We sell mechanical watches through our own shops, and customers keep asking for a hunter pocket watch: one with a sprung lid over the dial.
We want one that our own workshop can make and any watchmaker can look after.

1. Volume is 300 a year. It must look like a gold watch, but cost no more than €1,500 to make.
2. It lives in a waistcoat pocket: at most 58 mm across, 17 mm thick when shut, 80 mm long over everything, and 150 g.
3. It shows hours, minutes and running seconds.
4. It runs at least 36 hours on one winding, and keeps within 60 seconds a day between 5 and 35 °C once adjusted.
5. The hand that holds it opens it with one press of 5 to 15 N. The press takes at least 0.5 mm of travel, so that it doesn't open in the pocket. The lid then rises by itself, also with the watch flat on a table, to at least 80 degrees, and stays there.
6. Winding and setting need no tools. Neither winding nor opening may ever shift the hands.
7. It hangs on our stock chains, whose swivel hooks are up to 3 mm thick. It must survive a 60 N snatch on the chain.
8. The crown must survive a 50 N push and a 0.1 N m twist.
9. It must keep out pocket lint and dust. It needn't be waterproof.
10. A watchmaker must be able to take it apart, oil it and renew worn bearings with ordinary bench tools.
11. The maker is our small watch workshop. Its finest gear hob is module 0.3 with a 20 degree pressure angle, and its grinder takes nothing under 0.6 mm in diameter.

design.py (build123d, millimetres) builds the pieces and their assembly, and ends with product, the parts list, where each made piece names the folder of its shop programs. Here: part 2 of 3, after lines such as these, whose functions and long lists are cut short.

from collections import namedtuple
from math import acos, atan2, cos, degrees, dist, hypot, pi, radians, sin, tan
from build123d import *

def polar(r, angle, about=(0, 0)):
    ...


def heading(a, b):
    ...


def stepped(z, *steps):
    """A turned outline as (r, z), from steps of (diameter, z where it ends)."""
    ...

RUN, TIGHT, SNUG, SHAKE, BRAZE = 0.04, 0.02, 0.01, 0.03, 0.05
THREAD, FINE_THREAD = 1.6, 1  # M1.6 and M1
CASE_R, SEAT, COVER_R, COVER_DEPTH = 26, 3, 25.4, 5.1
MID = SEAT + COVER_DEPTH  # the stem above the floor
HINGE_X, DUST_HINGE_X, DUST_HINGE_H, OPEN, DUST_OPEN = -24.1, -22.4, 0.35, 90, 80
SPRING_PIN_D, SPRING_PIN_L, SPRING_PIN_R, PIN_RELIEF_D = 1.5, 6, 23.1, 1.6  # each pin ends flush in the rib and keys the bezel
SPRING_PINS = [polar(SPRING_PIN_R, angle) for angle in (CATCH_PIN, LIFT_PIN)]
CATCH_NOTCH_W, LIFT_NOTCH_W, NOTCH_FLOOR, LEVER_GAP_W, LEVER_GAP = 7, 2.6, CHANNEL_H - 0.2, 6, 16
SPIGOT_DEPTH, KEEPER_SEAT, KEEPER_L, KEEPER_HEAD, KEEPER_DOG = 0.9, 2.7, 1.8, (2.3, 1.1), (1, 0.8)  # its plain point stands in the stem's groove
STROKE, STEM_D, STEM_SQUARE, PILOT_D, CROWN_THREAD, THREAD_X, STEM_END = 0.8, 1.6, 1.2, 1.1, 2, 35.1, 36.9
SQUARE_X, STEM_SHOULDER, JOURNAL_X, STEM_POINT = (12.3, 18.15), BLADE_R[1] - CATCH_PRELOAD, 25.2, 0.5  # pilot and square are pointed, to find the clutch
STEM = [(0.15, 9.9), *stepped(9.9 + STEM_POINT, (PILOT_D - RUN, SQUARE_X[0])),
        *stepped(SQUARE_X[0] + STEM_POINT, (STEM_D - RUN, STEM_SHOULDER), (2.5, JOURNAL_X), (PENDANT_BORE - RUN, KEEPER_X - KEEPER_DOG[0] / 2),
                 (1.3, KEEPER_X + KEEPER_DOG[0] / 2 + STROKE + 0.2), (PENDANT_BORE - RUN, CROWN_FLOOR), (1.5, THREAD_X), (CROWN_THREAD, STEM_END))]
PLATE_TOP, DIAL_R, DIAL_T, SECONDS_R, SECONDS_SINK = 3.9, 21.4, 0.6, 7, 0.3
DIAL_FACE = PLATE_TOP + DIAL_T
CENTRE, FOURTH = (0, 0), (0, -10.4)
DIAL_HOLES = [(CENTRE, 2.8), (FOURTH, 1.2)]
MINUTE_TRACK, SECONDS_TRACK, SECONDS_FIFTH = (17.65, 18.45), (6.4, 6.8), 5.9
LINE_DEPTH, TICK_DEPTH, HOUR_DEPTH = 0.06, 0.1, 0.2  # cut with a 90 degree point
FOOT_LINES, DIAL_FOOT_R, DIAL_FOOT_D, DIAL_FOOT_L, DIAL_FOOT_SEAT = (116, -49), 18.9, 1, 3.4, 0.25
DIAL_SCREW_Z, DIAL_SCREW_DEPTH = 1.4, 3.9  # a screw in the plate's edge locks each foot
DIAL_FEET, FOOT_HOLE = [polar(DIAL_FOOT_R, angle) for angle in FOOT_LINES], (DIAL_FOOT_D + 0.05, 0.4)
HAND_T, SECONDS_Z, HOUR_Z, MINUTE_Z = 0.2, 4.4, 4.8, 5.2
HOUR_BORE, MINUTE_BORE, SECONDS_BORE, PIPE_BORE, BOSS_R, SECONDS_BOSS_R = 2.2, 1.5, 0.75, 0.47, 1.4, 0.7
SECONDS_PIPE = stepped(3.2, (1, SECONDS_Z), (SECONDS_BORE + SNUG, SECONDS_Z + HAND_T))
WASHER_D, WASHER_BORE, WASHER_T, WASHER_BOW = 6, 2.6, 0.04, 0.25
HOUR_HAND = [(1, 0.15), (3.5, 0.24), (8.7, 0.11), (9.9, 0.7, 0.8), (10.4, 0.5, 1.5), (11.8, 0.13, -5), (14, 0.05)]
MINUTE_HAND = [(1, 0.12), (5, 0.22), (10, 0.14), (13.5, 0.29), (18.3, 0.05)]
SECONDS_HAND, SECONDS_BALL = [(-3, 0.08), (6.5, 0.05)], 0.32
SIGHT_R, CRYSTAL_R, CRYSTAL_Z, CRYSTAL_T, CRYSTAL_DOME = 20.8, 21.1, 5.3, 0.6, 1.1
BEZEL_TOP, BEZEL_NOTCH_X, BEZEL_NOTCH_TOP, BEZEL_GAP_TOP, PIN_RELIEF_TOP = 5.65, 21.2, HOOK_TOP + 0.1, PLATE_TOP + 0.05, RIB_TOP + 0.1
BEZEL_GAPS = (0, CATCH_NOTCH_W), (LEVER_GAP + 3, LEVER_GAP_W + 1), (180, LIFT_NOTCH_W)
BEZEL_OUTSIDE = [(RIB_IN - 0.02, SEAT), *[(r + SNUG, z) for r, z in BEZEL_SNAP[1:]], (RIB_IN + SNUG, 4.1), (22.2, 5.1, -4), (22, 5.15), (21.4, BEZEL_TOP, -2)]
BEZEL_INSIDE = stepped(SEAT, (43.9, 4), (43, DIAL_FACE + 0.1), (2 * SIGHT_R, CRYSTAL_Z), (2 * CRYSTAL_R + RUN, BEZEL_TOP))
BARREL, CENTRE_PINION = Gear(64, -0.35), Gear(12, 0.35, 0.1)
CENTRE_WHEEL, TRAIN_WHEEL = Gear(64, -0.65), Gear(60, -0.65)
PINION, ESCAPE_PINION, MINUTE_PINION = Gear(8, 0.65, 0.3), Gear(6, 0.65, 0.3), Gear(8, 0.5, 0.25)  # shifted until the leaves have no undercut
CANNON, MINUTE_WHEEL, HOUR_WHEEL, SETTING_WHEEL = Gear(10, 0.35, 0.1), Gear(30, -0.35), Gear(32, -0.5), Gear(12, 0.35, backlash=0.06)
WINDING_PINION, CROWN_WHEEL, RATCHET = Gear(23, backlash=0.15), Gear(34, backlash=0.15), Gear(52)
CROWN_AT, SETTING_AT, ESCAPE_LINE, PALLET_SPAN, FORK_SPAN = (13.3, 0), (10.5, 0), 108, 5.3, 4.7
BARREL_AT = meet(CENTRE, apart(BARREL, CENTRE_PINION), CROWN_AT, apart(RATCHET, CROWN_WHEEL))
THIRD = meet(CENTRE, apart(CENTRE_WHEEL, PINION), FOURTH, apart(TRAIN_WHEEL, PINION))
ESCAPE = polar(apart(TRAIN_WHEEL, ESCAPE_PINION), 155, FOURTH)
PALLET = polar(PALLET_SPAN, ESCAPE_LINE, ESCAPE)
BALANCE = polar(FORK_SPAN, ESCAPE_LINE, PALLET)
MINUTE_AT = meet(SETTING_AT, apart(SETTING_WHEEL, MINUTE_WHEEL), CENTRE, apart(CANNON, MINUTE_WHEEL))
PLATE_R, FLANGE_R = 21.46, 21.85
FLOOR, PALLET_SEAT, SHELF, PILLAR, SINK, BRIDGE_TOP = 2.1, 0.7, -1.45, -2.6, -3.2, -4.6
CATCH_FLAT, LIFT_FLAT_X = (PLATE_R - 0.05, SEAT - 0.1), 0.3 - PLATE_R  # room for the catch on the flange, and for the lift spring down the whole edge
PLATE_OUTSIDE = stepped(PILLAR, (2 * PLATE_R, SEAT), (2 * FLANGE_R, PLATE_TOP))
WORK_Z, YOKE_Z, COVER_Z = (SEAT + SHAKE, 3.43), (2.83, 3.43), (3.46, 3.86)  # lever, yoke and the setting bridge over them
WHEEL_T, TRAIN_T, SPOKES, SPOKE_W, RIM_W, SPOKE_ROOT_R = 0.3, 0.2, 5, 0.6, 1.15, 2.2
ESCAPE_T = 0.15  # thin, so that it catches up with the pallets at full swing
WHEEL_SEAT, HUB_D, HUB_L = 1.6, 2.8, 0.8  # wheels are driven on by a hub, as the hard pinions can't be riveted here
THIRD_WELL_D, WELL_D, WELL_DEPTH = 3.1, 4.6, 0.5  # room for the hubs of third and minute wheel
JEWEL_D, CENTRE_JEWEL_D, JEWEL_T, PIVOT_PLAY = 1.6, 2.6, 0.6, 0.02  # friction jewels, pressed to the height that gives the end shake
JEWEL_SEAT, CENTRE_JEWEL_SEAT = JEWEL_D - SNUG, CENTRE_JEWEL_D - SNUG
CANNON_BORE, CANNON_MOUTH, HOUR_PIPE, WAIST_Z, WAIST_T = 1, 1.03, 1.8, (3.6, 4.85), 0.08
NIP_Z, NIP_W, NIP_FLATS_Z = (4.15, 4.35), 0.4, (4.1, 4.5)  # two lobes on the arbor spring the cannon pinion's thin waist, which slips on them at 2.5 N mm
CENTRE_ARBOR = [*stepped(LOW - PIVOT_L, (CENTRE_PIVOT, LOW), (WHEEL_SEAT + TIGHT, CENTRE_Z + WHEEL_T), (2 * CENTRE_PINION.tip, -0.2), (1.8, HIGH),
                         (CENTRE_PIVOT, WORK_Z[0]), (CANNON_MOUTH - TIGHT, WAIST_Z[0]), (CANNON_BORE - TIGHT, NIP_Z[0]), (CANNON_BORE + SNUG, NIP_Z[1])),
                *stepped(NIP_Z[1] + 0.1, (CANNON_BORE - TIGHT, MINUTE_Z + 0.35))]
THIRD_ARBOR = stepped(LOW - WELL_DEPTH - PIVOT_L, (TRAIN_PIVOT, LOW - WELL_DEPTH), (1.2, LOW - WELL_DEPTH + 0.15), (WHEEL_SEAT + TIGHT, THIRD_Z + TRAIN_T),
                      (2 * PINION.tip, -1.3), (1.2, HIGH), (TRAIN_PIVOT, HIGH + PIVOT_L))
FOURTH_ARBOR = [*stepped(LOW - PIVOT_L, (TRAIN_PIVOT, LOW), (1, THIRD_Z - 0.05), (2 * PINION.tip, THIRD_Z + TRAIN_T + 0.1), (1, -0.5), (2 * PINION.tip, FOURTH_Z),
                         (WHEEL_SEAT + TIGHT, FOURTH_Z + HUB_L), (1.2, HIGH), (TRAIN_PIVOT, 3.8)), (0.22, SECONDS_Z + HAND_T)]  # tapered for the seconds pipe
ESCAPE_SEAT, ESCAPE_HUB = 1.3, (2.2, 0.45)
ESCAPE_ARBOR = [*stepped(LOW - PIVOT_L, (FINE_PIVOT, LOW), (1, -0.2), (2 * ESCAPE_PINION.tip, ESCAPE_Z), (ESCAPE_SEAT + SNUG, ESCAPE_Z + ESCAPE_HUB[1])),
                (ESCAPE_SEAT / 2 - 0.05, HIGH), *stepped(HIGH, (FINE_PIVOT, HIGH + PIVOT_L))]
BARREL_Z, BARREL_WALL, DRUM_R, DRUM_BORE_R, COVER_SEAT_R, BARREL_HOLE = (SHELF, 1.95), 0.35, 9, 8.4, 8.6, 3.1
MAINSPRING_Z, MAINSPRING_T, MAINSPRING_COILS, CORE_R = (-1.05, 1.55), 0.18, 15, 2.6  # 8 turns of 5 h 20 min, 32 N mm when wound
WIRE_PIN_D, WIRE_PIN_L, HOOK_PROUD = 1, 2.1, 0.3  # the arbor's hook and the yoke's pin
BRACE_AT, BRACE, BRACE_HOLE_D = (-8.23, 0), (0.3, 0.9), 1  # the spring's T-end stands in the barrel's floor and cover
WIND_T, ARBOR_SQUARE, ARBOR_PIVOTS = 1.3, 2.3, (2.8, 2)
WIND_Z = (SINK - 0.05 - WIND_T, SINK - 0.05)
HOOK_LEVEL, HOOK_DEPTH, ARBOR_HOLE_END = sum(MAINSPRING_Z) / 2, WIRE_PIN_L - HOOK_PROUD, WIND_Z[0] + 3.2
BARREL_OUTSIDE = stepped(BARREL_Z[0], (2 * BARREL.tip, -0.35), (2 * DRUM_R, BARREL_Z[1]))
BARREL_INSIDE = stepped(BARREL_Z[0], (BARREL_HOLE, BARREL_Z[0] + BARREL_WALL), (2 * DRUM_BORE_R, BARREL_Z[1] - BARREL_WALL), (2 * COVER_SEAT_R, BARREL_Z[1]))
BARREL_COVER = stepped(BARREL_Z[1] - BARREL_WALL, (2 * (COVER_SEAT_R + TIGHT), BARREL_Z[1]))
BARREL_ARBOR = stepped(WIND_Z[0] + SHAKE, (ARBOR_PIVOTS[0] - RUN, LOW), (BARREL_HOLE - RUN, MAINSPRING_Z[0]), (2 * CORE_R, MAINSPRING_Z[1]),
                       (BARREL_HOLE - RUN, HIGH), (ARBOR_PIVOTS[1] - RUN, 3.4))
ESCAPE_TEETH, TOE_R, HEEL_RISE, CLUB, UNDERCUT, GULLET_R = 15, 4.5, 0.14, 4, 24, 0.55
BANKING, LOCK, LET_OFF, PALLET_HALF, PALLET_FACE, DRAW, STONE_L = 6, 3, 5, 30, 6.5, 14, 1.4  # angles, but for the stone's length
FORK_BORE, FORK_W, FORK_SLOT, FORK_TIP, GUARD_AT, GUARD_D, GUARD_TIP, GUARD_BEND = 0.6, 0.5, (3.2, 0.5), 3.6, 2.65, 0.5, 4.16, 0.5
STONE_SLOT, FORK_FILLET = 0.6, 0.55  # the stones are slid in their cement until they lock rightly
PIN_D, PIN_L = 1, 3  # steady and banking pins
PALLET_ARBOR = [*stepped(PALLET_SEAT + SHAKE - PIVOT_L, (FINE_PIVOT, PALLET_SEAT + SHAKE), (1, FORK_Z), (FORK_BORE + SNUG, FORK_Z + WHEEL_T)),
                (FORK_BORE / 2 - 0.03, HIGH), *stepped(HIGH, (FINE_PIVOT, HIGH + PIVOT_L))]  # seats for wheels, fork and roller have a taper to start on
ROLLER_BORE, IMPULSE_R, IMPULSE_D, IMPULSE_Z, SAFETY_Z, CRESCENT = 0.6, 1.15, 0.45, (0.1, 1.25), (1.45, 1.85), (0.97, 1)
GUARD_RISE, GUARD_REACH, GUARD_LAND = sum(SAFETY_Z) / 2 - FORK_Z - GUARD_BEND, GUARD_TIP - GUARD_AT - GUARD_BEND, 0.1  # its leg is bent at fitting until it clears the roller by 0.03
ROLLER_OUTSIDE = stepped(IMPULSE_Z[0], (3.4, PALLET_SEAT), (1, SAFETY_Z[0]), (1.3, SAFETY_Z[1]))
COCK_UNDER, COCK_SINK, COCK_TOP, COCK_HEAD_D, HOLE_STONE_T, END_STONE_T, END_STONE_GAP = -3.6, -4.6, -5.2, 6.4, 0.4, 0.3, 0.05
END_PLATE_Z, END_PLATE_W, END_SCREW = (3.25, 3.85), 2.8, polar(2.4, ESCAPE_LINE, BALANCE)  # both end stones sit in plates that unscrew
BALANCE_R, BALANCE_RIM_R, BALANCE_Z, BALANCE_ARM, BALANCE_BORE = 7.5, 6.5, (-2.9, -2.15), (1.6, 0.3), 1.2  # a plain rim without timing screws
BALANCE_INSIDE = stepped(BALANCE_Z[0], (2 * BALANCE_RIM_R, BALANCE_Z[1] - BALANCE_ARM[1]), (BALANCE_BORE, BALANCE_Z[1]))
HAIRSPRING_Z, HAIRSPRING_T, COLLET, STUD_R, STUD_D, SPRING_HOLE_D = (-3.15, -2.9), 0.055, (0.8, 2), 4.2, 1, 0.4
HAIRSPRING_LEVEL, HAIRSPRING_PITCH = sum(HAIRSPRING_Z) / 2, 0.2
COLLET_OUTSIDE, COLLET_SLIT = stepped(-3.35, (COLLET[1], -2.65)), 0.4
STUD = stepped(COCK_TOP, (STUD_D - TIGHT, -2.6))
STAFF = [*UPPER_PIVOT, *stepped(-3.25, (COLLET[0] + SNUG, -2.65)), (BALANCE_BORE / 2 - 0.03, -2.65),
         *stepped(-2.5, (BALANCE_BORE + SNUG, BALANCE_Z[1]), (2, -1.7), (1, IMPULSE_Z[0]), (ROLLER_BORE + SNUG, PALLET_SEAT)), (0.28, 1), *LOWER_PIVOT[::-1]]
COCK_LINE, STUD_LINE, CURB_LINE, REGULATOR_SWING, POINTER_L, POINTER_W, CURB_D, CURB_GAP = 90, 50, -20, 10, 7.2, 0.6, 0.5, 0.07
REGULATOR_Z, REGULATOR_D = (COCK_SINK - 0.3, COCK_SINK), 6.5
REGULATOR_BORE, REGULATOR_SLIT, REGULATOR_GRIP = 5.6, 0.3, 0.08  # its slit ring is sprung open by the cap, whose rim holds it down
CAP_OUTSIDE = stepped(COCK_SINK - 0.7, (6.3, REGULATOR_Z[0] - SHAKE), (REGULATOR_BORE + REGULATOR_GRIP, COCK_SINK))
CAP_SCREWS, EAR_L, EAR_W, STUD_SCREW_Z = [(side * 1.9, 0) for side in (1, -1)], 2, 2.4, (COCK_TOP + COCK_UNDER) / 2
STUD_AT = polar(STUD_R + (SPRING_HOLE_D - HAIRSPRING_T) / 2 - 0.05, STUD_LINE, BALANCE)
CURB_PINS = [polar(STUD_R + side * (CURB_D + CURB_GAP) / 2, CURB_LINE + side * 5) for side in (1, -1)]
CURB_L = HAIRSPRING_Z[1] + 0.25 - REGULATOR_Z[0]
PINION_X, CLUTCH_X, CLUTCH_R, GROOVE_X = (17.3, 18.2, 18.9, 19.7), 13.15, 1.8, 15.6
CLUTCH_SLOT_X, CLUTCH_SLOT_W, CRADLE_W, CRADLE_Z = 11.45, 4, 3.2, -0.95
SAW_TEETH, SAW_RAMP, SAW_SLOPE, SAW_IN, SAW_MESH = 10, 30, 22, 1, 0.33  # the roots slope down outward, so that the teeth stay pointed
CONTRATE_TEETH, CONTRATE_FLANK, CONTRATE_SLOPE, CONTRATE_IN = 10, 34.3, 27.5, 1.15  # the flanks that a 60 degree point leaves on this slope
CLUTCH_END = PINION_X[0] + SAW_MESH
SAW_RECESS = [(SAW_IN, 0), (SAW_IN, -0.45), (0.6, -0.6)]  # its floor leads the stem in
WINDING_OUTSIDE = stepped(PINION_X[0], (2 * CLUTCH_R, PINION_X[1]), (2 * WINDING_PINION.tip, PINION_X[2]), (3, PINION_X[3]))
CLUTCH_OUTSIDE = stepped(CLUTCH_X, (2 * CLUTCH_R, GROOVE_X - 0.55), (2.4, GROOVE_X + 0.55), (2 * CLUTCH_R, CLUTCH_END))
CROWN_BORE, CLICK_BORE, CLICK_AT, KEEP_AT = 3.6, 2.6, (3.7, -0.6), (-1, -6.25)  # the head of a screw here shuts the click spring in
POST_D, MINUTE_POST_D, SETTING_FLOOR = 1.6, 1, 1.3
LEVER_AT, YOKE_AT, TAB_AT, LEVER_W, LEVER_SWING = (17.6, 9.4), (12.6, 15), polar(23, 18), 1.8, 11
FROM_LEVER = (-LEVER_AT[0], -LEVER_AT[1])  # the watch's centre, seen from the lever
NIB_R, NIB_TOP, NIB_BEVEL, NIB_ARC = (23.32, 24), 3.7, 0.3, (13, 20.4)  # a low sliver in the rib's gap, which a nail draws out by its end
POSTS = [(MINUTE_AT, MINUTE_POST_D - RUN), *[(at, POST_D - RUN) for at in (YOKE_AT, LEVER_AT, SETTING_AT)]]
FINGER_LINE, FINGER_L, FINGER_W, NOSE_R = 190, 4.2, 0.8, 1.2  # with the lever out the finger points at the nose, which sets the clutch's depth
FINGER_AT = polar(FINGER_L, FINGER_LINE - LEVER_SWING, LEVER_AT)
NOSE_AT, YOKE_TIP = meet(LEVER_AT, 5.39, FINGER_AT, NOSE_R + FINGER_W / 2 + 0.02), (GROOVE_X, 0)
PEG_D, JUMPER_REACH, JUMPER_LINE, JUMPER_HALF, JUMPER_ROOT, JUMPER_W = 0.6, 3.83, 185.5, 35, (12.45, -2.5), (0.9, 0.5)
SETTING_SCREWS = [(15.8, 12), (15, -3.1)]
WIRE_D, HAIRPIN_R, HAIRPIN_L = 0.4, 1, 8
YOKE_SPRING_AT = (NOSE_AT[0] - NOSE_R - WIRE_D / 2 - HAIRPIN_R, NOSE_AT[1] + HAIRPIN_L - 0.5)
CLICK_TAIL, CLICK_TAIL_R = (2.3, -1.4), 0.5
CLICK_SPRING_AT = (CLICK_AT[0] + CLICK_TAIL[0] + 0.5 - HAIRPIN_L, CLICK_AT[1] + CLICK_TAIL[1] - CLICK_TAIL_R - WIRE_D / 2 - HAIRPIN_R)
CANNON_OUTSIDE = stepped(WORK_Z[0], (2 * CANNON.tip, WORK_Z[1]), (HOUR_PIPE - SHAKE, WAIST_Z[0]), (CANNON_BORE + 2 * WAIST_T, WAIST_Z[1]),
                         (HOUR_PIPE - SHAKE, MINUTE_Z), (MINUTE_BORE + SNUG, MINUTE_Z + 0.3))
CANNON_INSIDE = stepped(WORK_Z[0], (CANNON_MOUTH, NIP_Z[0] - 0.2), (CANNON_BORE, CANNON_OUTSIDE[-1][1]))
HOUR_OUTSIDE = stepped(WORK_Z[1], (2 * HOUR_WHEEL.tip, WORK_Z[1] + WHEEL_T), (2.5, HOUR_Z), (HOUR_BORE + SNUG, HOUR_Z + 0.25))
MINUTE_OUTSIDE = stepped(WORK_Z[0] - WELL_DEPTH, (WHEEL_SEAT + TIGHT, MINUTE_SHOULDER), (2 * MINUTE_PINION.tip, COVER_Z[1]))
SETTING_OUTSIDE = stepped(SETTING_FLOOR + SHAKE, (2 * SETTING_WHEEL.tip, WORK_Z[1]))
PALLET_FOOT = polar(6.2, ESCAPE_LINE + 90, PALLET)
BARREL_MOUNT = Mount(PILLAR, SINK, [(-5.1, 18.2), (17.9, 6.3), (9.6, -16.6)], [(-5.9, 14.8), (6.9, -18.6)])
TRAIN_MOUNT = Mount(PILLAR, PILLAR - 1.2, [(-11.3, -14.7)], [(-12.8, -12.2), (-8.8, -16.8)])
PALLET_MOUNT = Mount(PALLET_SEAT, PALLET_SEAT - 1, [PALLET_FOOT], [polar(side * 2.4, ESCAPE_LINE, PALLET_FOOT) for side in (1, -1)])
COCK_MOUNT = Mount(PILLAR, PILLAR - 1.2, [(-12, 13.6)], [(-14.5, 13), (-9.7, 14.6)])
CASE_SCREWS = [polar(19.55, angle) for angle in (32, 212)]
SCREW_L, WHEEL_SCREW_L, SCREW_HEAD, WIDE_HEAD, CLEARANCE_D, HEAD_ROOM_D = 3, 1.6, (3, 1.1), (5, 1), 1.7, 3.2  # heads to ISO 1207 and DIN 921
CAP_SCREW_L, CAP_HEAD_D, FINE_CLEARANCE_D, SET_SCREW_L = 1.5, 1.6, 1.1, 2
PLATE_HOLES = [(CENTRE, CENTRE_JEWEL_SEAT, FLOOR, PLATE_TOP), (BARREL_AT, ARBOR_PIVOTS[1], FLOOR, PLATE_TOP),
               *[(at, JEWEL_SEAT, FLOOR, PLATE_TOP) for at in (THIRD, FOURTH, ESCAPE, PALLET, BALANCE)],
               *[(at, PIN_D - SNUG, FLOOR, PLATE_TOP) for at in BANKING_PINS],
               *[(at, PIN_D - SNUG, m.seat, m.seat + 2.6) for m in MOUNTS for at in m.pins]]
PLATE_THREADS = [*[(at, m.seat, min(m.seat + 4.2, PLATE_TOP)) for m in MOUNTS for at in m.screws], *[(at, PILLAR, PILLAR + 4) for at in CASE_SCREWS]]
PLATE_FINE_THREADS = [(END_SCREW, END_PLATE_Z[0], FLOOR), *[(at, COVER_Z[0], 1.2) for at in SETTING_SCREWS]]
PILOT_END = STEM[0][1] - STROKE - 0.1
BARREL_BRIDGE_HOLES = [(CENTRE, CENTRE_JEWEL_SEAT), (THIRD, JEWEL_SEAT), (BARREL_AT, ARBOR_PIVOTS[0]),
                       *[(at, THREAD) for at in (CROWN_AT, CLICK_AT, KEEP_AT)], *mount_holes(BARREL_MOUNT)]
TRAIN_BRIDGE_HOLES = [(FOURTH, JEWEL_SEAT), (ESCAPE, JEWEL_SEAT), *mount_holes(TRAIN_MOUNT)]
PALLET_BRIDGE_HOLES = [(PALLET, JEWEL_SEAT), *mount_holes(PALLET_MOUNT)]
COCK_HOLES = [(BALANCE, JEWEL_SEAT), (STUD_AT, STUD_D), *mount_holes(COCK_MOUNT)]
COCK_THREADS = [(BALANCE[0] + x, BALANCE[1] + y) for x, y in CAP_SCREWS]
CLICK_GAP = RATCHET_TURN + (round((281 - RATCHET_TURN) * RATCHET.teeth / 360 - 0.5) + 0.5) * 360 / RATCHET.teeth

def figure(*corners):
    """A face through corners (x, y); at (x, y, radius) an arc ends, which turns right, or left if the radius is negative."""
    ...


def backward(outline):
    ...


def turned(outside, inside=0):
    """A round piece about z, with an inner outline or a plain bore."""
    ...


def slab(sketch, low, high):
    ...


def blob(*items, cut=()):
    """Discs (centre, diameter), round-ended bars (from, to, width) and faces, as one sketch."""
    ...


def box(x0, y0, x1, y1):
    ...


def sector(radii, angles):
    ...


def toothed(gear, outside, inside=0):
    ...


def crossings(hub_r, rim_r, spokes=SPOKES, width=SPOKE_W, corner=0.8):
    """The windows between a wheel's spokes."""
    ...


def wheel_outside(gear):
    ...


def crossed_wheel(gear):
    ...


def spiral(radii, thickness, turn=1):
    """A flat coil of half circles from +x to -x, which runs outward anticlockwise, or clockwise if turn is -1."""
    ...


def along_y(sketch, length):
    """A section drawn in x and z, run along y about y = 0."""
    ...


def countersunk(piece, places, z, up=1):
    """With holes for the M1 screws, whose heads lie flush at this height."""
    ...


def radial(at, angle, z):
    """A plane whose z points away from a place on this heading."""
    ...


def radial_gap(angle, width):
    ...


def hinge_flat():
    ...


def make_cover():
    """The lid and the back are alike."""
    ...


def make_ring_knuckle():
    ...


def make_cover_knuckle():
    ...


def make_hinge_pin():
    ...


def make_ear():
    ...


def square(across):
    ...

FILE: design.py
def make_stem():
    with BuildPart() as stem:
        add(turned(STEM))
        add(slab(blob((CENTRE, 3), cut=[square(STEM_SQUARE - RUN)]), *SQUARE_X), mode=Mode.SUBTRACT)
    return stem.part


def bezel_notch():
    with BuildSketch() as sketch:
        add(box(BEZEL_NOTCH_X, -CATCH_NOTCH_W / 2, CASE_R, CATCH_NOTCH_W / 2))
        fillet(sketch.vertices(), 0.55)
    return sketch.sketch


def pin_reliefs():
    return blob(*[(at, PIN_RELIEF_D) for at in SPRING_PINS])


def make_bezel():
    with BuildPart() as bezel:
        add(turned(BEZEL_OUTSIDE, BEZEL_INSIDE))
        add([slab(radial_gap(*gap), SEAT, BEZEL_GAP_TOP) for gap in BEZEL_GAPS], mode=Mode.SUBTRACT)
        add(slab(bezel_notch(), SEAT, BEZEL_NOTCH_TOP), mode=Mode.SUBTRACT)
        add(slab(hinge_flat(), SEAT, BEZEL_TOP), mode=Mode.SUBTRACT)
        add(slab(pin_reliefs(), SEAT, PIN_RELIEF_TOP), mode=Mode.SUBTRACT)
    return bezel.part


def make_crystal():
    r, top = CRYSTAL_R, CRYSTAL_Z + CRYSTAL_T
    dome = (SIGHT_R**2 + CRYSTAL_DOME**2) / (2 * CRYSTAL_DOME)
    return turned([(r, CRYSTAL_Z), (r, top), (0, top + CRYSTAL_DOME, -dome * (r / SIGHT_R) ** 2)], [(SIGHT_R, CRYSTAL_Z), (0, CRYSTAL_Z + CRYSTAL_DOME, -dome)])


# ---- Dial and hands
def dial_tracks():
    """Each track as centre, face, circles, and the (from, to, depth) of its fifth and its other ticks."""
    return [(CENTRE, DIAL_FACE, MINUTE_TRACK, (*MINUTE_TRACK, HOUR_DEPTH), (*MINUTE_TRACK, TICK_DEPTH)),
            (FOURTH, DIAL_FACE - SECONDS_SINK, SECONDS_TRACK[:1], (SECONDS_FIFTH, SECONDS_TRACK[1], TICK_DEPTH), (*SECONDS_TRACK, TICK_DEPTH * 0.8))]


def make_dial():
    with BuildPart() as dial:
        add(slab(blob((CENTRE, 2 * DIAL_R), cut=DIAL_HOLES), PLATE_TOP, DIAL_FACE))
        add(slab(blob((FOURTH, 2 * SECONDS_R)), DIAL_FACE - SECONDS_SINK, DIAL_FACE), mode=Mode.SUBTRACT)
        add(slab(blob(*[(at, DIAL_FOOT_D + BRAZE) for at in DIAL_FEET]), PLATE_TOP, PLATE_TOP + DIAL_FOOT_SEAT), mode=Mode.SUBTRACT)
        for at, face, circles, *ticks in dial_tracks():
            place = Pos(*at, face)
            fifth, other = [along_y(figure((0, -deep), (deep, 0), (-deep, 0)), end - start + deep).translate((0, (start + end) / 2)) for start, end, deep in ticks]
            add([place * Rot(Z=6 * k) * (other if k % 5 else fifth) for k in range(60)], mode=Mode.SUBTRACT)
            add([place * turned([(r, -LINE_DEPTH), (r + LINE_DEPTH, 0)], [(r, -LINE_DEPTH), (r - LINE_DEPTH, 0)]) for r in circles], mode=Mode.SUBTRACT)
    return dial.part


def make_dial_foot():
    return turned(stepped(0, (DIAL_FOOT_D, DIAL_FOOT_L)))


def hand(side, bore, *discs):
    """A hand along +x, from one side of its outline."""
    other = [(p[0], -p[1], *[-r for r in p[2:]]) for p in side]
    return slab(blob(figure(*side, *backward(other)), *discs, cut=[(CENTRE, bore)]), 0, HAND_T)


def make_hour_hand():
    return hand(HOUR_HAND, HOUR_BORE, (CENTRE, 2 * BOSS_R + 0.1))


def make_minute_hand():
    return hand(MINUTE_HAND, MINUTE_BORE, (CENTRE, 2 * BOSS_R))


def make_seconds_hand():
    return hand(SECONDS_HAND, SECONDS_BORE, (CENTRE, 2 * SECONDS_BOSS_R), ((SECONDS_HAND[0][0], 0), 2 * SECONDS_BALL))


def make_seconds_pipe():
    return turned(SECONDS_PIPE, PIPE_BORE)


# ---- Plate and bridges
def filled(sketch):
    return Face(sketch.face().outer_wire())


def pallet_bridge_plan(room=0):
    return blob((PALLET, PALLET_FOOT, 3.2 + room), (*PALLET_MOUNT.pins, 3.2 + room))

def train_pockets():
    """The recesses on the bridge side, each with its floor, the shallowest first."""
    deep = [(BARREL_AT, 2 * BARREL.tip + 0.4), (FOURTH, 2 * TRAIN_WHEEL.tip + 0.5), (CENTRE, 5.2), (ESCAPE, 10), (PALLET, 8.4), (polar(5, 160), 11),
            (BARREL_AT, polar(19, 72), 17), (FOURTH, polar(20, -93), 13), (polar(1.2, -90, THIRD), polar(21, -28), 8.4), (polar(3, 50, BALANCE), polar(21, 161), 11)]
    middle = [pallet_bridge_plan(0.6), (PALLET_MOUNT.pins[1], ESCAPE, 3.6), (BALANCE, 2 * BALANCE_R + 0.8)]
    shallow = [(CENTRE, 2 * CENTRE_WHEEL.tip + 0.5), (THIRD, 2 * TRAIN_WHEEL.tip + 0.5)]
    return [(filled(blob(*shallow)), SHELF), (filled(blob(*middle)), PALLET_SEAT), (filled(blob(*deep)), FLOOR)]


def hairpin_pocket(at, angle):
    """One wall bears the fixed leg; the working leg stands clear of the other."""
    start = polar(0.1, angle + 90, at)
    return start, polar(HAIRPIN_L - 0.5, angle, start), 2 * HAIRPIN_R + WIRE_D + 0.2


def end_plate_plan(room=0):
    return blob((BALANCE, END_SCREW, END_PLATE_W + room))


def dial_pockets():
    """The recesses under the dial, each with its floor; the walls stop the lever, in and out."""
    finger_out, tab_out = polar(FINGER_L, FINGER_LINE, LEVER_AT), polar(dist(LEVER_AT, TAB_AT), heading(LEVER_AT, TAB_AT) + LEVER_SWING, LEVER_AT)
    finger_room = [polar(0.4, FINGER_LINE - 90, p) for p in (LEVER_AT, finger_out)]
    with BuildSketch() as bed:
        add(box(8, -5.8, CASE_R, 17))
        Circle(PLATE_R - 0.3, mode=Mode.INTERSECT)
        fillet(bed.vertices(), 1.6)
    yoke = blob((YOKE_AT, 4), (YOKE_AT, NOSE_AT, 3.8), (NOSE_AT, (GROOVE_X - 0.5, 0), 3.8), hairpin_pocket(YOKE_SPRING_AT, -90))
    work = blob((CENTRE, 2 * HOUR_WHEEL.tip + 0.6), (MINUTE_AT, 2 * MINUTE_WHEEL.tip + 0.6), (SETTING_AT, 5.2), (LEVER_AT, 4), yoke,
                (*finger_room, FINGER_W + 0.8), (LEVER_AT, FINGER_AT, 2), (LEVER_AT, TAB_AT, LEVER_W), (LEVER_AT, tab_out, LEVER_W + 0.4))
    return [(bed.sketch, COVER_Z[0]), (blob(filled(work), cut=POSTS), SEAT), (blob(filled(yoke), cut=POSTS), YOKE_Z[0] - SHAKE),
            (blob((SETTING_AT, 4.8), cut=POSTS), SETTING_FLOOR), (blob((MINUTE_AT, WELL_D), cut=POSTS), SEAT - WELL_DEPTH), (end_plate_plan(0.3), END_PLATE_Z[0])]


def stem_window(width):
    """The opening for clutch and winding pinion. Its narrower, lower part cradles the clutch while the stem is out."""
    middle, reach = (PINION_X[1] + PINION_X[3]) / 2, WINDING_PINION.tip
    with BuildSketch() as sketch:
        add(box(CLUTCH_SLOT_X, -width / 2, middle, width / 2))
        fillet(sketch.vertices().group_by(Axis.X)[0], 0.8)
        add(blob(((middle, -reach), (middle, reach), PINION_X[3] - PINION_X[1] + 0.1)))
    return sketch.sketch


def make_main_plate():
    with BuildPart() as plate:
        add(turned(PLATE_OUTSIDE))
        for pocket, floor in train_pockets():
            add(slab(pocket, PILLAR, floor), mode=Mode.SUBTRACT)
        for pocket, floor in dial_pockets():
            add(slab(pocket, floor, PLATE_TOP), mode=Mode.SUBTRACT)
        add(slab(stem_window(CLUTCH_SLOT_W), CRADLE_Z, PLATE_TOP), mode=Mode.SUBTRACT)
        add(slab(stem_window(CRADLE_W), PILLAR, CRADLE_Z), mode=Mode.SUBTRACT)
        add(slab(box(CATCH_FLAT[0], -5, CASE_R, 5), CATCH_FLAT[1], PLATE_TOP), mode=Mode.SUBTRACT)
        add(slab(box(-CASE_R, -6, LIFT_FLAT_X, 6), PILLAR, PLATE_TOP), mode=Mode.SUBTRACT)
        add([slab(blob((at, d)), low, high) for at, d, low, high in PLATE_HOLES], mode=Mode.SUBTRACT)
        add([slab(blob((at, THREAD)), low, high) for at, low, high in PLATE_THREADS], mode=Mode.SUBTRACT)
        add([slab(blob((at, FINE_THREAD)), low, high) for at, high, low in PLATE_FINE_THREADS], mode=Mode.SUBTRACT)
        add(slab(blob(*[(at, FOOT_HOLE[0]) for at in DIAL_FEET]), FOOT_HOLE[1], PLATE_TOP), mode=Mode.SUBTRACT)
        with Locations(*[radial(polar(PLATE_R, angle), angle, DIAL_SCREW_Z) for angle in FOOT_LINES]):
            Hole(FINE_THREAD / 2, DIAL_SCREW_DEPTH)
        add(turned(stepped(PILOT_END, (PILOT_D, CLUTCH_X), (STEM_D, CASE_R))).rotate(Axis.Y, 90), mode=Mode.SUBTRACT)
    return plate.part


def barrel_bridge_plan():
    with BuildSketch() as sketch:
        add(figure((-7.5, 25), (-7.5, 13), (-3.2, 8), (-3.2, -7.9), (4, -7.9), (5.3, -25), (25, -25), (25, 25)))
        Circle(PLATE_R - 0.1, mode=Mode.INTERSECT)
        add(blob((CASE_SCREWS[0], polar(24, heading(CENTRE, CASE_SCREWS[0])), WIDE_HEAD[0] + 0.3)), mode=Mode.SUBTRACT)
        fillet([v for v in sketch.vertices() if hypot(v.X, v.Y) < 15.5], 2)
        add(box(PINION_X[1] - 0.4, -3, PINION_X[2] + 0.4, 3), mode=Mode.SUBTRACT)
    return sketch.sketch


def winding_sink():
    """The bed of the winding wheels and the click, and of the screws' heads."""
    sink = blob((BARREL_AT, 2 * RATCHET.tip + 0.4), (CROWN_AT, 2 * CROWN_WHEEL.tip + 0.4), (CLICK_AT, 5), (CLICK_AT, polar(4.5, 15, CLICK_AT), 4.6),
                (CLICK_AT, polar(4, -25, CLICK_AT), 3.4), hairpin_pocket(CLICK_SPRING_AT, 0), (BARREL_AT, CASE_SCREWS[0], 6))
    return blob(filled(sink), (BARREL_MOUNT.screws[1], CASE_SCREWS[0], HEAD_ROOM_D), *[(at, HEAD_ROOM_D) for at in BARREL_MOUNT.screws[::2]],
                cut=[(CROWN_AT, CROWN_BORE - RUN), (CLICK_AT, CLICK_BORE - RUN)])


def make_barrel_bridge():
    with BuildPart() as bridge:
        add(slab(blob(barrel_bridge_plan(), cut=BARREL_BRIDGE_HOLES), BRIDGE_TOP, PILLAR))
        add(slab(winding_sink(), BRIDGE_TOP, SINK), mode=Mode.SUBTRACT)
        with Locations((*THIRD, PILLAR)):
            Hole(THIRD_WELL_D / 2, WELL_DEPTH)
    return bridge.part


def make_train_bridge():
    screw = TRAIN_MOUNT.screws[0]
    plan = blob((screw, FOURTH, 4.2), (screw, ESCAPE, 3.8), (*TRAIN_MOUNT.pins, 3), (screw, 5), cut=TRAIN_BRIDGE_HOLES)
    return slab(plan, TRAIN_MOUNT.head, PILLAR)


def make_pallet_bridge():
    return slab(blob(pallet_bridge_plan(), cut=PALLET_BRIDGE_HOLES), PALLET_MOUNT.head, PALLET_SEAT)


def cock_foot():
    return blob((*COCK_MOUNT.pins, 3), (COCK_MOUNT.screws[0], 4.4))


def cock_plan():
    sides = [polar(2.6, COCK_LINE + side * 90, BALANCE) for side in (1, -1)]
    left, right = COCK_MOUNT.pins
    ear = Location(STUD_AT, STUD_LINE) * box(-2, -EAR_W / 2, EAR_L, EAR_W / 2)
    with BuildSketch() as sketch:
        add(blob(cock_foot(), (BALANCE, COCK_HEAD_D), ear, figure(*sides, polar(1, 0, right), polar(1, 180, left))))
        offset(amount=0.8)
        offset(amount=-0.8)
    return sketch.sketch


def regulator_sink():
    """The regulator's bed; the walls stop the pointer."""
    arms = [[polar(0.5, COCK_LINE + side * (REGULATOR_SWING - 90), p) for p in (BALANCE, polar(POINTER_L, COCK_LINE + side * REGULATOR_SWING, BALANCE))] for side in (1, -1)]
    return blob((BALANCE, REGULATOR_D + 0.4), *[(*arm, POINTER_W + 1) for arm in arms], (BALANCE, polar(POINTER_L, COCK_LINE, BALANCE), 1.6))


def make_balance_cock():
    with BuildPart() as cock:
        add(slab(cock_plan(), COCK_TOP, COCK_UNDER))
        add(slab(cock_foot(), COCK_UNDER, PILLAR))
        add(slab(regulator_sink(), COCK_TOP, COCK_SINK), mode=Mode.SUBTRACT)
        add(slab(blob(*COCK_HOLES, *[(at, FINE_THREAD) for at in COCK_THREADS]), COCK_TOP, PILLAR), mode=Mode.SUBTRACT)
        add(slab(blob((COCK_MOUNT.screws[0], HEAD_ROOM_D)), COCK_TOP, COCK_MOUNT.head), mode=Mode.SUBTRACT)
        with Locations(radial(polar(EAR_L, STUD_LINE, STUD_AT), STUD_LINE, STUD_SCREW_Z)):
            Hole(FINE_THREAD / 2, EAR_L)
    return cock.part


def make_end_stone_cap():
    """It holds the upper end stone, and the regulator turns stiffly under its rim."""
    return countersunk(turned(CAP_OUTSIDE, JEWEL_SEAT), CAP_SCREWS, CAP_OUTSIDE[0][1], -1)


def make_end_stone_plate():
    return countersunk(slab(blob(end_plate_plan(), cut=[(BALANCE, JEWEL_SEAT)]), *END_PLATE_Z), [END_SCREW], END_PLATE_Z[1])


# ---- Barrel and train
def make_barrel():
    with BuildPart() as barrel:
        add(toothed(BARREL, BARREL_OUTSIDE, BARREL_INSIDE))
        add(slab(blob((BRACE_AT, BRACE_HOLE_D)), BARREL_Z[0], MAINSPRING_Z[0]), mode=Mode.SUBTRACT)
    return barrel.part


def make_barrel_cover():
    with BuildPart() as cover:
        add(turned(BARREL_COVER, BARREL_HOLE))
        add(slab(blob((BRACE_AT, (-DRUM_R, 0), BRACE_HOLE_D)), *BARREL_Z), mode=Mode.SUBTRACT)
    return cover.part


def make_barrel_arbor():
    with BuildPart() as arbor:
        add(turned(BARREL_ARBOR))
        add(slab(blob((CENTRE, 4), cut=[square(ARBOR_SQUARE - TIGHT)]), *WIND_Z), mode=Mode.SUBTRACT)
        add(turned(stepped(WIND_Z[0], (THREAD, ARBOR_HOLE_END))), mode=Mode.SUBTRACT)
        add(turned(stepped(CORE_R - HOOK_DEPTH, (WIRE_PIN_D - TIGHT, CORE_R))).rotate(Axis.Y, 90).translate((0, 0, HOOK_LEVEL)), mode=Mode.SUBTRACT)
    return arbor.part


def make_wire_pin():
    return turned(stepped(0, (WIRE_PIN_D, WIRE_PIN_L)))


def make_mainspring():
    """Half wound, with an eye and a T-end. It trails clockwise from the arbor, so that it drives the barrel anticlockwise."""
    first, last = CORE_R + MAINSPRING_T / 2, DRUM_BORE_R - MAINSPRING_T / 2
    coil = spiral([first + (last - first) * k / MAINSPRING_COILS for k in range(MAINSPRING_COILS + 1)], MAINSPRING_T, -1)
    with BuildPart() as spring:
        add(slab(blob(coil, sector((CORE_R, CORE_R + MAINSPRING_T), (0, 35))), *MAINSPRING_Z))
        with Locations(Plane.YZ.offset(CORE_R) * Pos(0, HOOK_LEVEL)):
            Hole(WIRE_PIN_D / 2 + 0.02, HOOK_PROUD)
        with Locations((*BRACE_AT, HOOK_LEVEL)):
            Box(*BRACE, BARREL_Z[1] - BARREL_Z[0] - 0.1)
    return spring.part


def make_centre_wheel():
    return crossed_wheel(CENTRE_WHEEL)


def make_train_wheel():
    """The third and the fourth wheel are alike."""
    return crossed_wheel(TRAIN_WHEEL)


def make_centre_pinion():
    with BuildPart() as pinion:
        add(toothed(CENTRE_PINION, CENTRE_ARBOR))
        add(slab(blob((CENTRE, 2), cut=[box(-1, -NIP_W / 2, 1, NIP_W / 2)]), *NIP_FLATS_Z), mode=Mode.SUBTRACT)
    return pinion.part


def make_third_pinion():
    return toothed(PINION, THIRD_ARBOR)


def make_fourth_pinion():
    return toothed(PINION, FOURTH_ARBOR)


def make_escape_pinion():
    return toothed(ESCAPE_PINION, ESCAPE_ARBOR)


# ---- Escapement and balance
def escape_outline():
    """Club teeth that lean anticlockwise, the way the wheel turns."""
    corners = []
    for toe in [k * 360 / ESCAPE_TEETH for k in range(ESCAPE_TEETH)]:
        foot = polar(0.55, toe + 180 + UNDERCUT, polar(TOE_R, toe))
        centre = polar(GULLET_R, toe + 90 + UNDERCUT, foot)
        heel = polar(TOE_R + HEEL_RISE, toe + 360 / ESCAPE_TEETH - CLUB)
        back = polar(GULLET_R, heading(centre, heel) + degrees(acos(GULLET_R / dist(centre, heel))), centre)
        corners += [polar(TOE_R, toe), foot, (*back, GULLET_R), heel]
    return figure(*corners)


def escape_windows():
    return crossings(1.4, 3, 4, 0.35, GULLET_R)

def make_escape_wheel():
    with BuildPart() as wheel:
        add(slab(blob(escape_outline(), cut=[(CENTRE, ESCAPE_SEAT), escape_windows()]), 0, ESCAPE_T))
        add(turned(stepped(ESCAPE_T, ESCAPE_HUB), ESCAPE_SEAT))
    return wheel.part


def stone(side):
    """Locking corner, let-off corner and heading of the entry (-1) or exit (1) stone; the fork lies along +x."""
    def on_fork(r, angle, swing):
        p = polar(r, angle, (-PALLET_SPAN, 0))
        return polar(hypot(*p), heading(CENTRE, p) - swing)

    rest = side * PALLET_HALF - PALLET_FACE / 2
    swing = side * (BANKING - LOCK)
    return on_fork(TOE_R, rest, swing), on_fork(TOE_R + HEEL_RISE, rest + PALLET_FACE, -side * LET_OFF), rest + DRAW - swing


def stone_corners(side):
    lock, let_off, way = stone(side)
    width = dist(lock, let_off) * sin(radians(heading(lock, let_off) - way))
    return lock, let_off, polar(STONE_L, way, polar(width, way + 90, lock)), polar(STONE_L, way, lock)


def make_pallet_stone(side):
    return slab(figure(*stone_corners(side)), 0, WHEEL_T)


def fork_slots():
    """For the two stones and the impulse jewel: the middle of the floor, the way out and the width."""
    slots = []
    for side in (1, -1):
        (*_, a, b), way = stone_corners(side), stone(side)[2]
        slots.append((polar(0.1, way, polar(dist(a, b) / 2, heading(a, b), a)), way + 180, STONE_SLOT))
    return [*slots, ((FORK_SLOT[0], 0), 0, FORK_SLOT[1])]


def fork_plan():
    pads = [Location(floor, way) * box(-0.3, -width, 0.8, width) for floor, way, width in fork_slots()[:2]]
    horn = [(GUARD_AT, 0.4), (FORK_TIP - 0.3, 0.6), (FORK_TIP + 0.1, 0.85), (FORK_TIP + 0.25, 0.7), (FORK_TIP, FORK_SLOT[1] / 2)]
    with BuildSketch() as sketch:
        add(blob((CENTRE, 1.2), (CENTRE, (GUARD_AT, 0), FORK_W), ((GUARD_AT, 0), 1.1), figure(*horn, *[(x, -y) for x, y in horn[::-1]]),
                 *pads, *[(CENTRE, tuple(pad.center())[:2], 0.6) for pad in pads]))
        offset(amount=FORK_FILLET)
        offset(amount=-FORK_FILLET)
    return sketch.sketch


def make_pallet_fork():
    slots = [Location(floor, way) * box(0, -width / 2, 2, width / 2) for floor, way, width in fork_slots()]
    return slab(blob(fork_plan(), cut=[(CENTRE, FORK_BORE), ((GUARD_AT, 0), GUARD_D - TIGHT), *slots]), 0, WHEEL_T)


def make_guard_pin():
    with BuildPart() as pin:
        with BuildLine(Plane.XZ) as path:
            Line((0, 0), (0, GUARD_RISE))
            RadiusArc((0, GUARD_RISE), (GUARD_BEND, GUARD_RISE + GUARD_BEND), GUARD_BEND)
            Line((GUARD_BEND, GUARD_RISE + GUARD_BEND), (GUARD_BEND + GUARD_REACH, GUARD_RISE + GUARD_BEND))
        with BuildSketch():
            Circle(GUARD_D / 2)
        sweep(path=path.wire())
        for side in (1, -1):
            split(bisect_by=Plane((GUARD_BEND + GUARD_REACH, side * GUARD_LAND / 2, 0), z_dir=(1, side, 0)), keep=Keep.BOTTOM)
    return pin.part


def make_pallet_arbor():
    return turned(PALLET_ARBOR)


def make_balance_staff():
    return turned(STAFF)


def make_roller():
    with BuildPart() as roller:
        add(turned(ROLLER_OUTSIDE, ROLLER_BORE))
        add(slab(blob(((CRESCENT[0], 0), CRESCENT[1])), *SAFETY_Z), mode=Mode.SUBTRACT)
        with Locations((IMPULSE_R, 0, PALLET_SEAT)):
            Hole(IMPULSE_D / 2, PALLET_SEAT - IMPULSE_Z[0])
    return roller.part


def balance_windows():
    return crossings(1.4, BALANCE_RIM_R, 2, BALANCE_ARM[0], 1.1)


def make_balance():
    with BuildPart() as balance:
        add(turned(stepped(BALANCE_Z[0], (2 * BALANCE_R, BALANCE_Z[1])), BALANCE_INSIDE))
        add(slab(balance_windows(), *BALANCE_Z), mode=Mode.SUBTRACT)
    return balance.part


def make_hairspring():
    """Eleven coils, the first a pitch clear of the collet, and a wider last one for the curb pins; its ends are cemented in holes of collet and stud."""
    skin = (COLLET[1] + HAIRSPRING_T) / 2
    radii = [skin + HAIRSPRING_PITCH * k for k in range(1, 13)]
    return slab(blob(spiral([*radii, STUD_R], HAIRSPRING_T), box(skin - 0.35, 0, radii[0], HAIRSPRING_T)), *HAIRSPRING_Z)


def make_collet():
    """Slit, so that it can be turned on the staff to put the watch in beat."""
    with BuildPart() as collet:
        add(turned(COLLET_OUTSIDE, COLLET[0]))
        with Locations(Plane((COLLET[1] / 2, 0, HAIRSPRING_LEVEL), z_dir=(1, 0, 0))):
            Hole(SPRING_HOLE_D / 2, SPRING_HOLE_D)
        add(slab(box(-COLLET[1], -COLLET_SLIT / 2, 0, COLLET_SLIT / 2), COCK_UNDER, BALANCE_Z[1]), mode=Mode.SUBTRACT)
    return collet.part


def make_stud():
    with BuildPart() as stud:
        add(turned(STUD))
        with Locations(Plane((0, 0, HAIRSPRING_LEVEL), z_dir=(0, 1, 0))):
            Hole(SPRING_HOLE_D / 2)
    return stud.part


def regulator_plan(bore):
    return blob((CENTRE, REGULATOR_D), (CENTRE, polar(POINTER_L, COCK_LINE), POINTER_W), (CENTRE, polar(STUD_R, CURB_LINE), 0.8), (*CURB_PINS, 1.1),
                cut=[(CENTRE, bore), (CENTRE, polar(-REGULATOR_D, COCK_LINE - 45), REGULATOR_SLIT)])


def make_regulator():
    return slab(blob(regulator_plan(REGULATOR_BORE), cut=[(at, CURB_D - TIGHT) for at in CURB_PINS]), *REGULATOR_Z)


def make_curb_pin():
    return turned(stepped(0, (CURB_D, CURB_L)))


# ---- Winding and setting
def face_gaps(section, slope, count):
    """The gaps between teeth whose crests lie on z = 0, with the metal below; one root runs down along +x."""
    with BuildPart() as gap:
        with BuildSketch(Plane((0, 0, 0), x_dir=(0, 1, 0), z_dir=(cos(radians(slope)), 0, -sin(radians(slope)))).offset(0.8)):
            add(section)
        extrude(amount=1.6, dir=(cos(radians(slope)), 0, -sin(radians(slope))))
    return [gap.part.rotate(Axis.Z, k * 360 / count) for k in range(count)]


def saw_gaps():
    """The upright faces drive when the crown is turned clockwise, seen from outside; turned back, the ramps ride over each other."""
    ramp = polar(1.4, 180 - SAW_RAMP)
    return [turned(SAW_RECESS[::-1]), *face_gaps(figure((0, 0), ramp, (0, ramp[1])), SAW_SLOPE, SAW_TEETH)]


def make_winding_pinion():
    with BuildPart() as pinion:
        add(toothed(WINDING_PINION, WINDING_OUTSIDE, STEM_D))
        add([Pos(Z=PINION_X[0]) * Rot(180, 0, 0) * gap for gap in saw_gaps()], mode=Mode.SUBTRACT)
    return pinion.part


def contrate_depth(r):
    return r * tan(radians(CONTRATE_SLOPE))


def make_clutch():
    """Both sets of teeth are pointed, so that they find their gaps at any turn of the crown."""
    vee = figure((0, 0), *[polar(1.4, 90 + side * CONTRATE_FLANK) for side in (-1, 1)])
    with BuildPart() as clutch:
        add(turned(CLUTCH_OUTSIDE))
        add(slab(square(STEM_SQUARE), CLUTCH_X, CLUTCH_END), mode=Mode.SUBTRACT)
        add([Pos(Z=CLUTCH_END) * gap for gap in saw_gaps()], mode=Mode.SUBTRACT)
        add(slab(blob((CENTRE, 2 * CONTRATE_IN)), CLUTCH_X, CLUTCH_X + contrate_depth(CONTRATE_IN) + 0.05), mode=Mode.SUBTRACT)
        add([Pos(Z=CLUTCH_X) * Rot(180, 0, 0) * gap for gap in face_gaps(vee, CONTRATE_SLOPE, CONTRATE_TEETH)], mode=Mode.SUBTRACT)
    return clutch.part


def make_crown_wheel():
    return toothed(CROWN_WHEEL, stepped(0, (2 * CROWN_WHEEL.tip, WIND_T)), CROWN_BORE)


def make_ratchet_wheel():
    with BuildPart() as ratchet:
        add(toothed(RATCHET, stepped(0, (2 * RATCHET.tip, WIND_T))))
        add(slab(square(ARBOR_SQUARE), 0, WIND_T), mode=Mode.SUBTRACT)
    return ratchet.part


def make_click():
    def on_ratchet(below_tip, angle):
        x, y = polar(RATCHET.tip - below_tip, CLICK_GAP + angle, BARREL_AT)
        return x - CLICK_AT[0], y - CLICK_AT[1]

    beak = figure(polar(1.5, 90), on_ratchet(-0.3, -6), on_ratchet(0, -2.6), on_ratchet(0.42, 1), on_ratchet(-0.5, 2.8), polar(1.6, -10))
    return slab(blob((CENTRE, 3.6), beak, (CENTRE, CLICK_TAIL, 2 * CLICK_TAIL_R), cut=[(CENTRE, CLICK_BORE)]), 0, WIND_T)


def make_hairpin_spring():
    """The yoke and the click have one each."""
    with BuildPart() as spring:
        with BuildLine() as path:
            Line((HAIRPIN_L, HAIRPIN_R), (0, HAIRPIN_R))
            ThreePointArc((0, HAIRPIN_R), (-HAIRPIN_R, 0), (0, -HAIRPIN_R))
            Line((0, -HAIRPIN_R), (HAIRPIN_L, -HAIRPIN_R))
        with BuildSketch(Plane((HAIRPIN_L, HAIRPIN_R, 0), z_dir=(1, 0, 0))):
            Circle(WIRE_D / 2)
        sweep(path=path.wire())
    return spring.part


def lever_shapes():
    """Outline, peg and nib from above, about the lever's pivot."""
    plan = blob((LEVER_AT, 3), (LEVER_AT, TAB_AT, LEVER_W), (LEVER_AT, FINGER_AT, FINGER_W))
    return [Pos(FROM_LEVER) * shape for shape in (plan, blob((FINGER_AT, PEG_D)), sector(NIB_R, NIB_ARC))]


def make_setting_lever():
    plan, peg, nib = lever_shapes()
    with BuildPart() as lever:
        add(slab(nib, WORK_Z[0], NIB_TOP))
        chamfer(lever.edges().group_by(Axis.Z)[-1].sort_by(SortBy.LENGTH)[-1], NIB_BEVEL)
        add(slab(blob(plan, cut=[(CENTRE, POST_D)]), *WORK_Z))
        add(slab(peg, WORK_Z[1], COVER_Z[1]))
    return lever.part


def setting_bridge_plan():
    """It keeps lever, yoke, yoke spring, setting wheel and minute wheel on their posts, and carries the lever's jumper."""
    (x, y), (root, end) = JUMPER_ROOT, JUMPER_W
    point = polar(JUMPER_REACH, JUMPER_LINE, LEVER_AT)
    above, below = [polar(1.3, JUMPER_LINE + side * JUMPER_HALF, point) for side in (-1, 1)]
    jumper = figure((x + root / 2, y - 1), (x + root / 2, y), below, point, above, (below[0] - end, above[1]), (below[0] - end, below[1]), (x - root / 2, y), (x - root / 2, y - 1))
    rail = [(10, 0), (9.7, -3.7), (13.4, -3.9), SETTING_SCREWS[1], (16.2, -1.5), (16.2, 9), SETTING_SCREWS[0], YOKE_AT, (9.9, 14), (9.9, 11.8)]
    with BuildSketch() as sketch:
        add(blob(jumper, *[(a, b, 2.4) for a, b in zip(rail, rail[1:])], (rail[5], LEVER_AT, 1.8)))
        offset(amount=0.3)
        offset(amount=-0.3)
    return sketch.sketch


def make_setting_bridge():
    return countersunk(slab(setting_bridge_plan(), *COVER_Z), SETTING_SCREWS, COVER_Z[1])


def make_yoke():
    plan = blob((YOKE_AT, 2.8), (YOKE_AT, NOSE_AT, 1.2), (NOSE_AT, 2 * NOSE_R), (NOSE_AT, YOKE_TIP, 1.2), (YOKE_TIP, 2.2), cut=[(YOKE_AT, POST_D), (YOKE_TIP, WIRE_PIN_D - TIGHT)])
    return slab(plan, *YOKE_Z)


def make_cannon_pinion():
    return toothed(CANNON, CANNON_OUTSIDE, CANNON_INSIDE)


def make_minute_wheel():
    return toothed(MINUTE_WHEEL, wheel_outside(MINUTE_WHEEL), WHEEL_SEAT)


def make_minute_pinion():
    return toothed(MINUTE_PINION, MINUTE_OUTSIDE, MINUTE_POST_D)


def make_hour_wheel():
    return toothed(HOUR_WHEEL, HOUR_OUTSIDE, HOUR_PIPE)


def make_setting_wheel():
    return toothed(SETTING_WHEEL, SETTING_OUTSIDE, POST_D)


# ---- Bought parts
def make_jewel(outer, pivot=0, thickness=JEWEL_T):
    """The mouths of its hole are eased, for the oil and the pivot's root."""
    r, ease = (pivot + PIVOT_PLAY) / 2, 0.08
    return turned(stepped(0, (outer, thickness)), pivot and [(r + ease, 0), (r, ease), (r, thickness - ease), (r + ease, thickness)])


def make_impulse_jewel():
    return slab(blob((CENTRE, IMPULSE_D - 0.02), cut=[box(0.1, -1, 1, 1)]), *IMPULSE_Z)


def make_dowel(d, length):
    with BuildPart() as pin:
        Cylinder(d / 2, length, align=(Align.CENTER, Align.CENTER, Align.MIN))
        chamfer(pin.edges().filter_by(GeomType.CIRCLE), d / 10)
    return pin.part


def make_screw(outline, slot):
    """Slotted in its top face, this wide and deep."""
    with BuildPart() as screw:
        add(turned(outline))
        with Locations((0, 0, outline[-1][1])):
            Box(2 * outline[-1][0], slot[0], 2 * slot[1], mode=Mode.SUBTRACT)
    return screw.part


def make_dial_washer():
    """A bowed foil, drawn slack, which keeps the hour wheel flat on the cannon pinion."""
    r = WASHER_D / 2 + 0.1
    bow = (r**2 + WASHER_BOW**2) / (2 * WASHER_BOW)
    with BuildPart() as washer:
        add(along_y(figure((-r, WASHER_BOW), (r, WASHER_BOW, -bow), (r, WASHER_BOW + WASHER_T), (-r, WASHER_BOW + WASHER_T, bow)), 2 * r))
        add(turned(stepped(-1, (WASHER_D, 1)), WASHER_BORE), mode=Mode.INTERSECT)
    return washer.part


def on(at=CENTRE, z=0, turn=0):
    return Location((*at, MID + z), (0, 0, turn))


def point(at, z=0):
    return [at[0], at[1], MID + z]


if __name__ == "__main__":
    on_stem, down = on() * Rot(0, 90, 0) * Rot(0, 0, 180), Rot(180, 0, 0)
    hinges = [on((x, 0), z) for x, z in ((HINGE_X, SEAT), (HINGE_X, -SEAT), (DUST_HINGE_X, -SEAT - DUST_HINGE_H))]
    across = Rot(90, 0, 0)
    on_fork, on_balance = on(PALLET, 0, ESCAPE_LINE), on(BALANCE, 0, ESCAPE_LINE + 180)
    cover, knuckle, cover_knuckle, hinge_pin, ear, foot = make_cover(), make_ring_knuckle(), make_cover_knuckle(), make_hinge_pin(), make_ear(), make_dial_foot()
    train_wheel, hairpin, curb_pin = make_train_wheel(), make_hairpin_spring(), make_curb_pin()
    pin, spring_pin, wire_pin = make_dowel(PIN_D, PIN_L), make_dowel(SPRING_PIN_D, SPRING_PIN_L), make_wire_pin()

    screw, case_screw, wheel_screw = [make_screw(stepped(-length, (THREAD, 0), head), (0.4, 0.5))
                                      for length, head in ((SCREW_L, SCREW_HEAD), (SCREW_L, WIDE_HEAD), (WHEEL_SCREW_L, WIDE_HEAD))]
    keeper = make_screw(stepped(-KEEPER_L, (KEEPER_DOG[0], KEEPER_DOG[1] - KEEPER_L), (THREAD, 0), KEEPER_HEAD), (0.4, 0.5))

    cap_screw = make_screw([*stepped(-CAP_SCREW_L, (FINE_THREAD, (FINE_THREAD - CAP_HEAD_D) / 2)), (CAP_HEAD_D / 2, 0)], (0.2, 0.2))
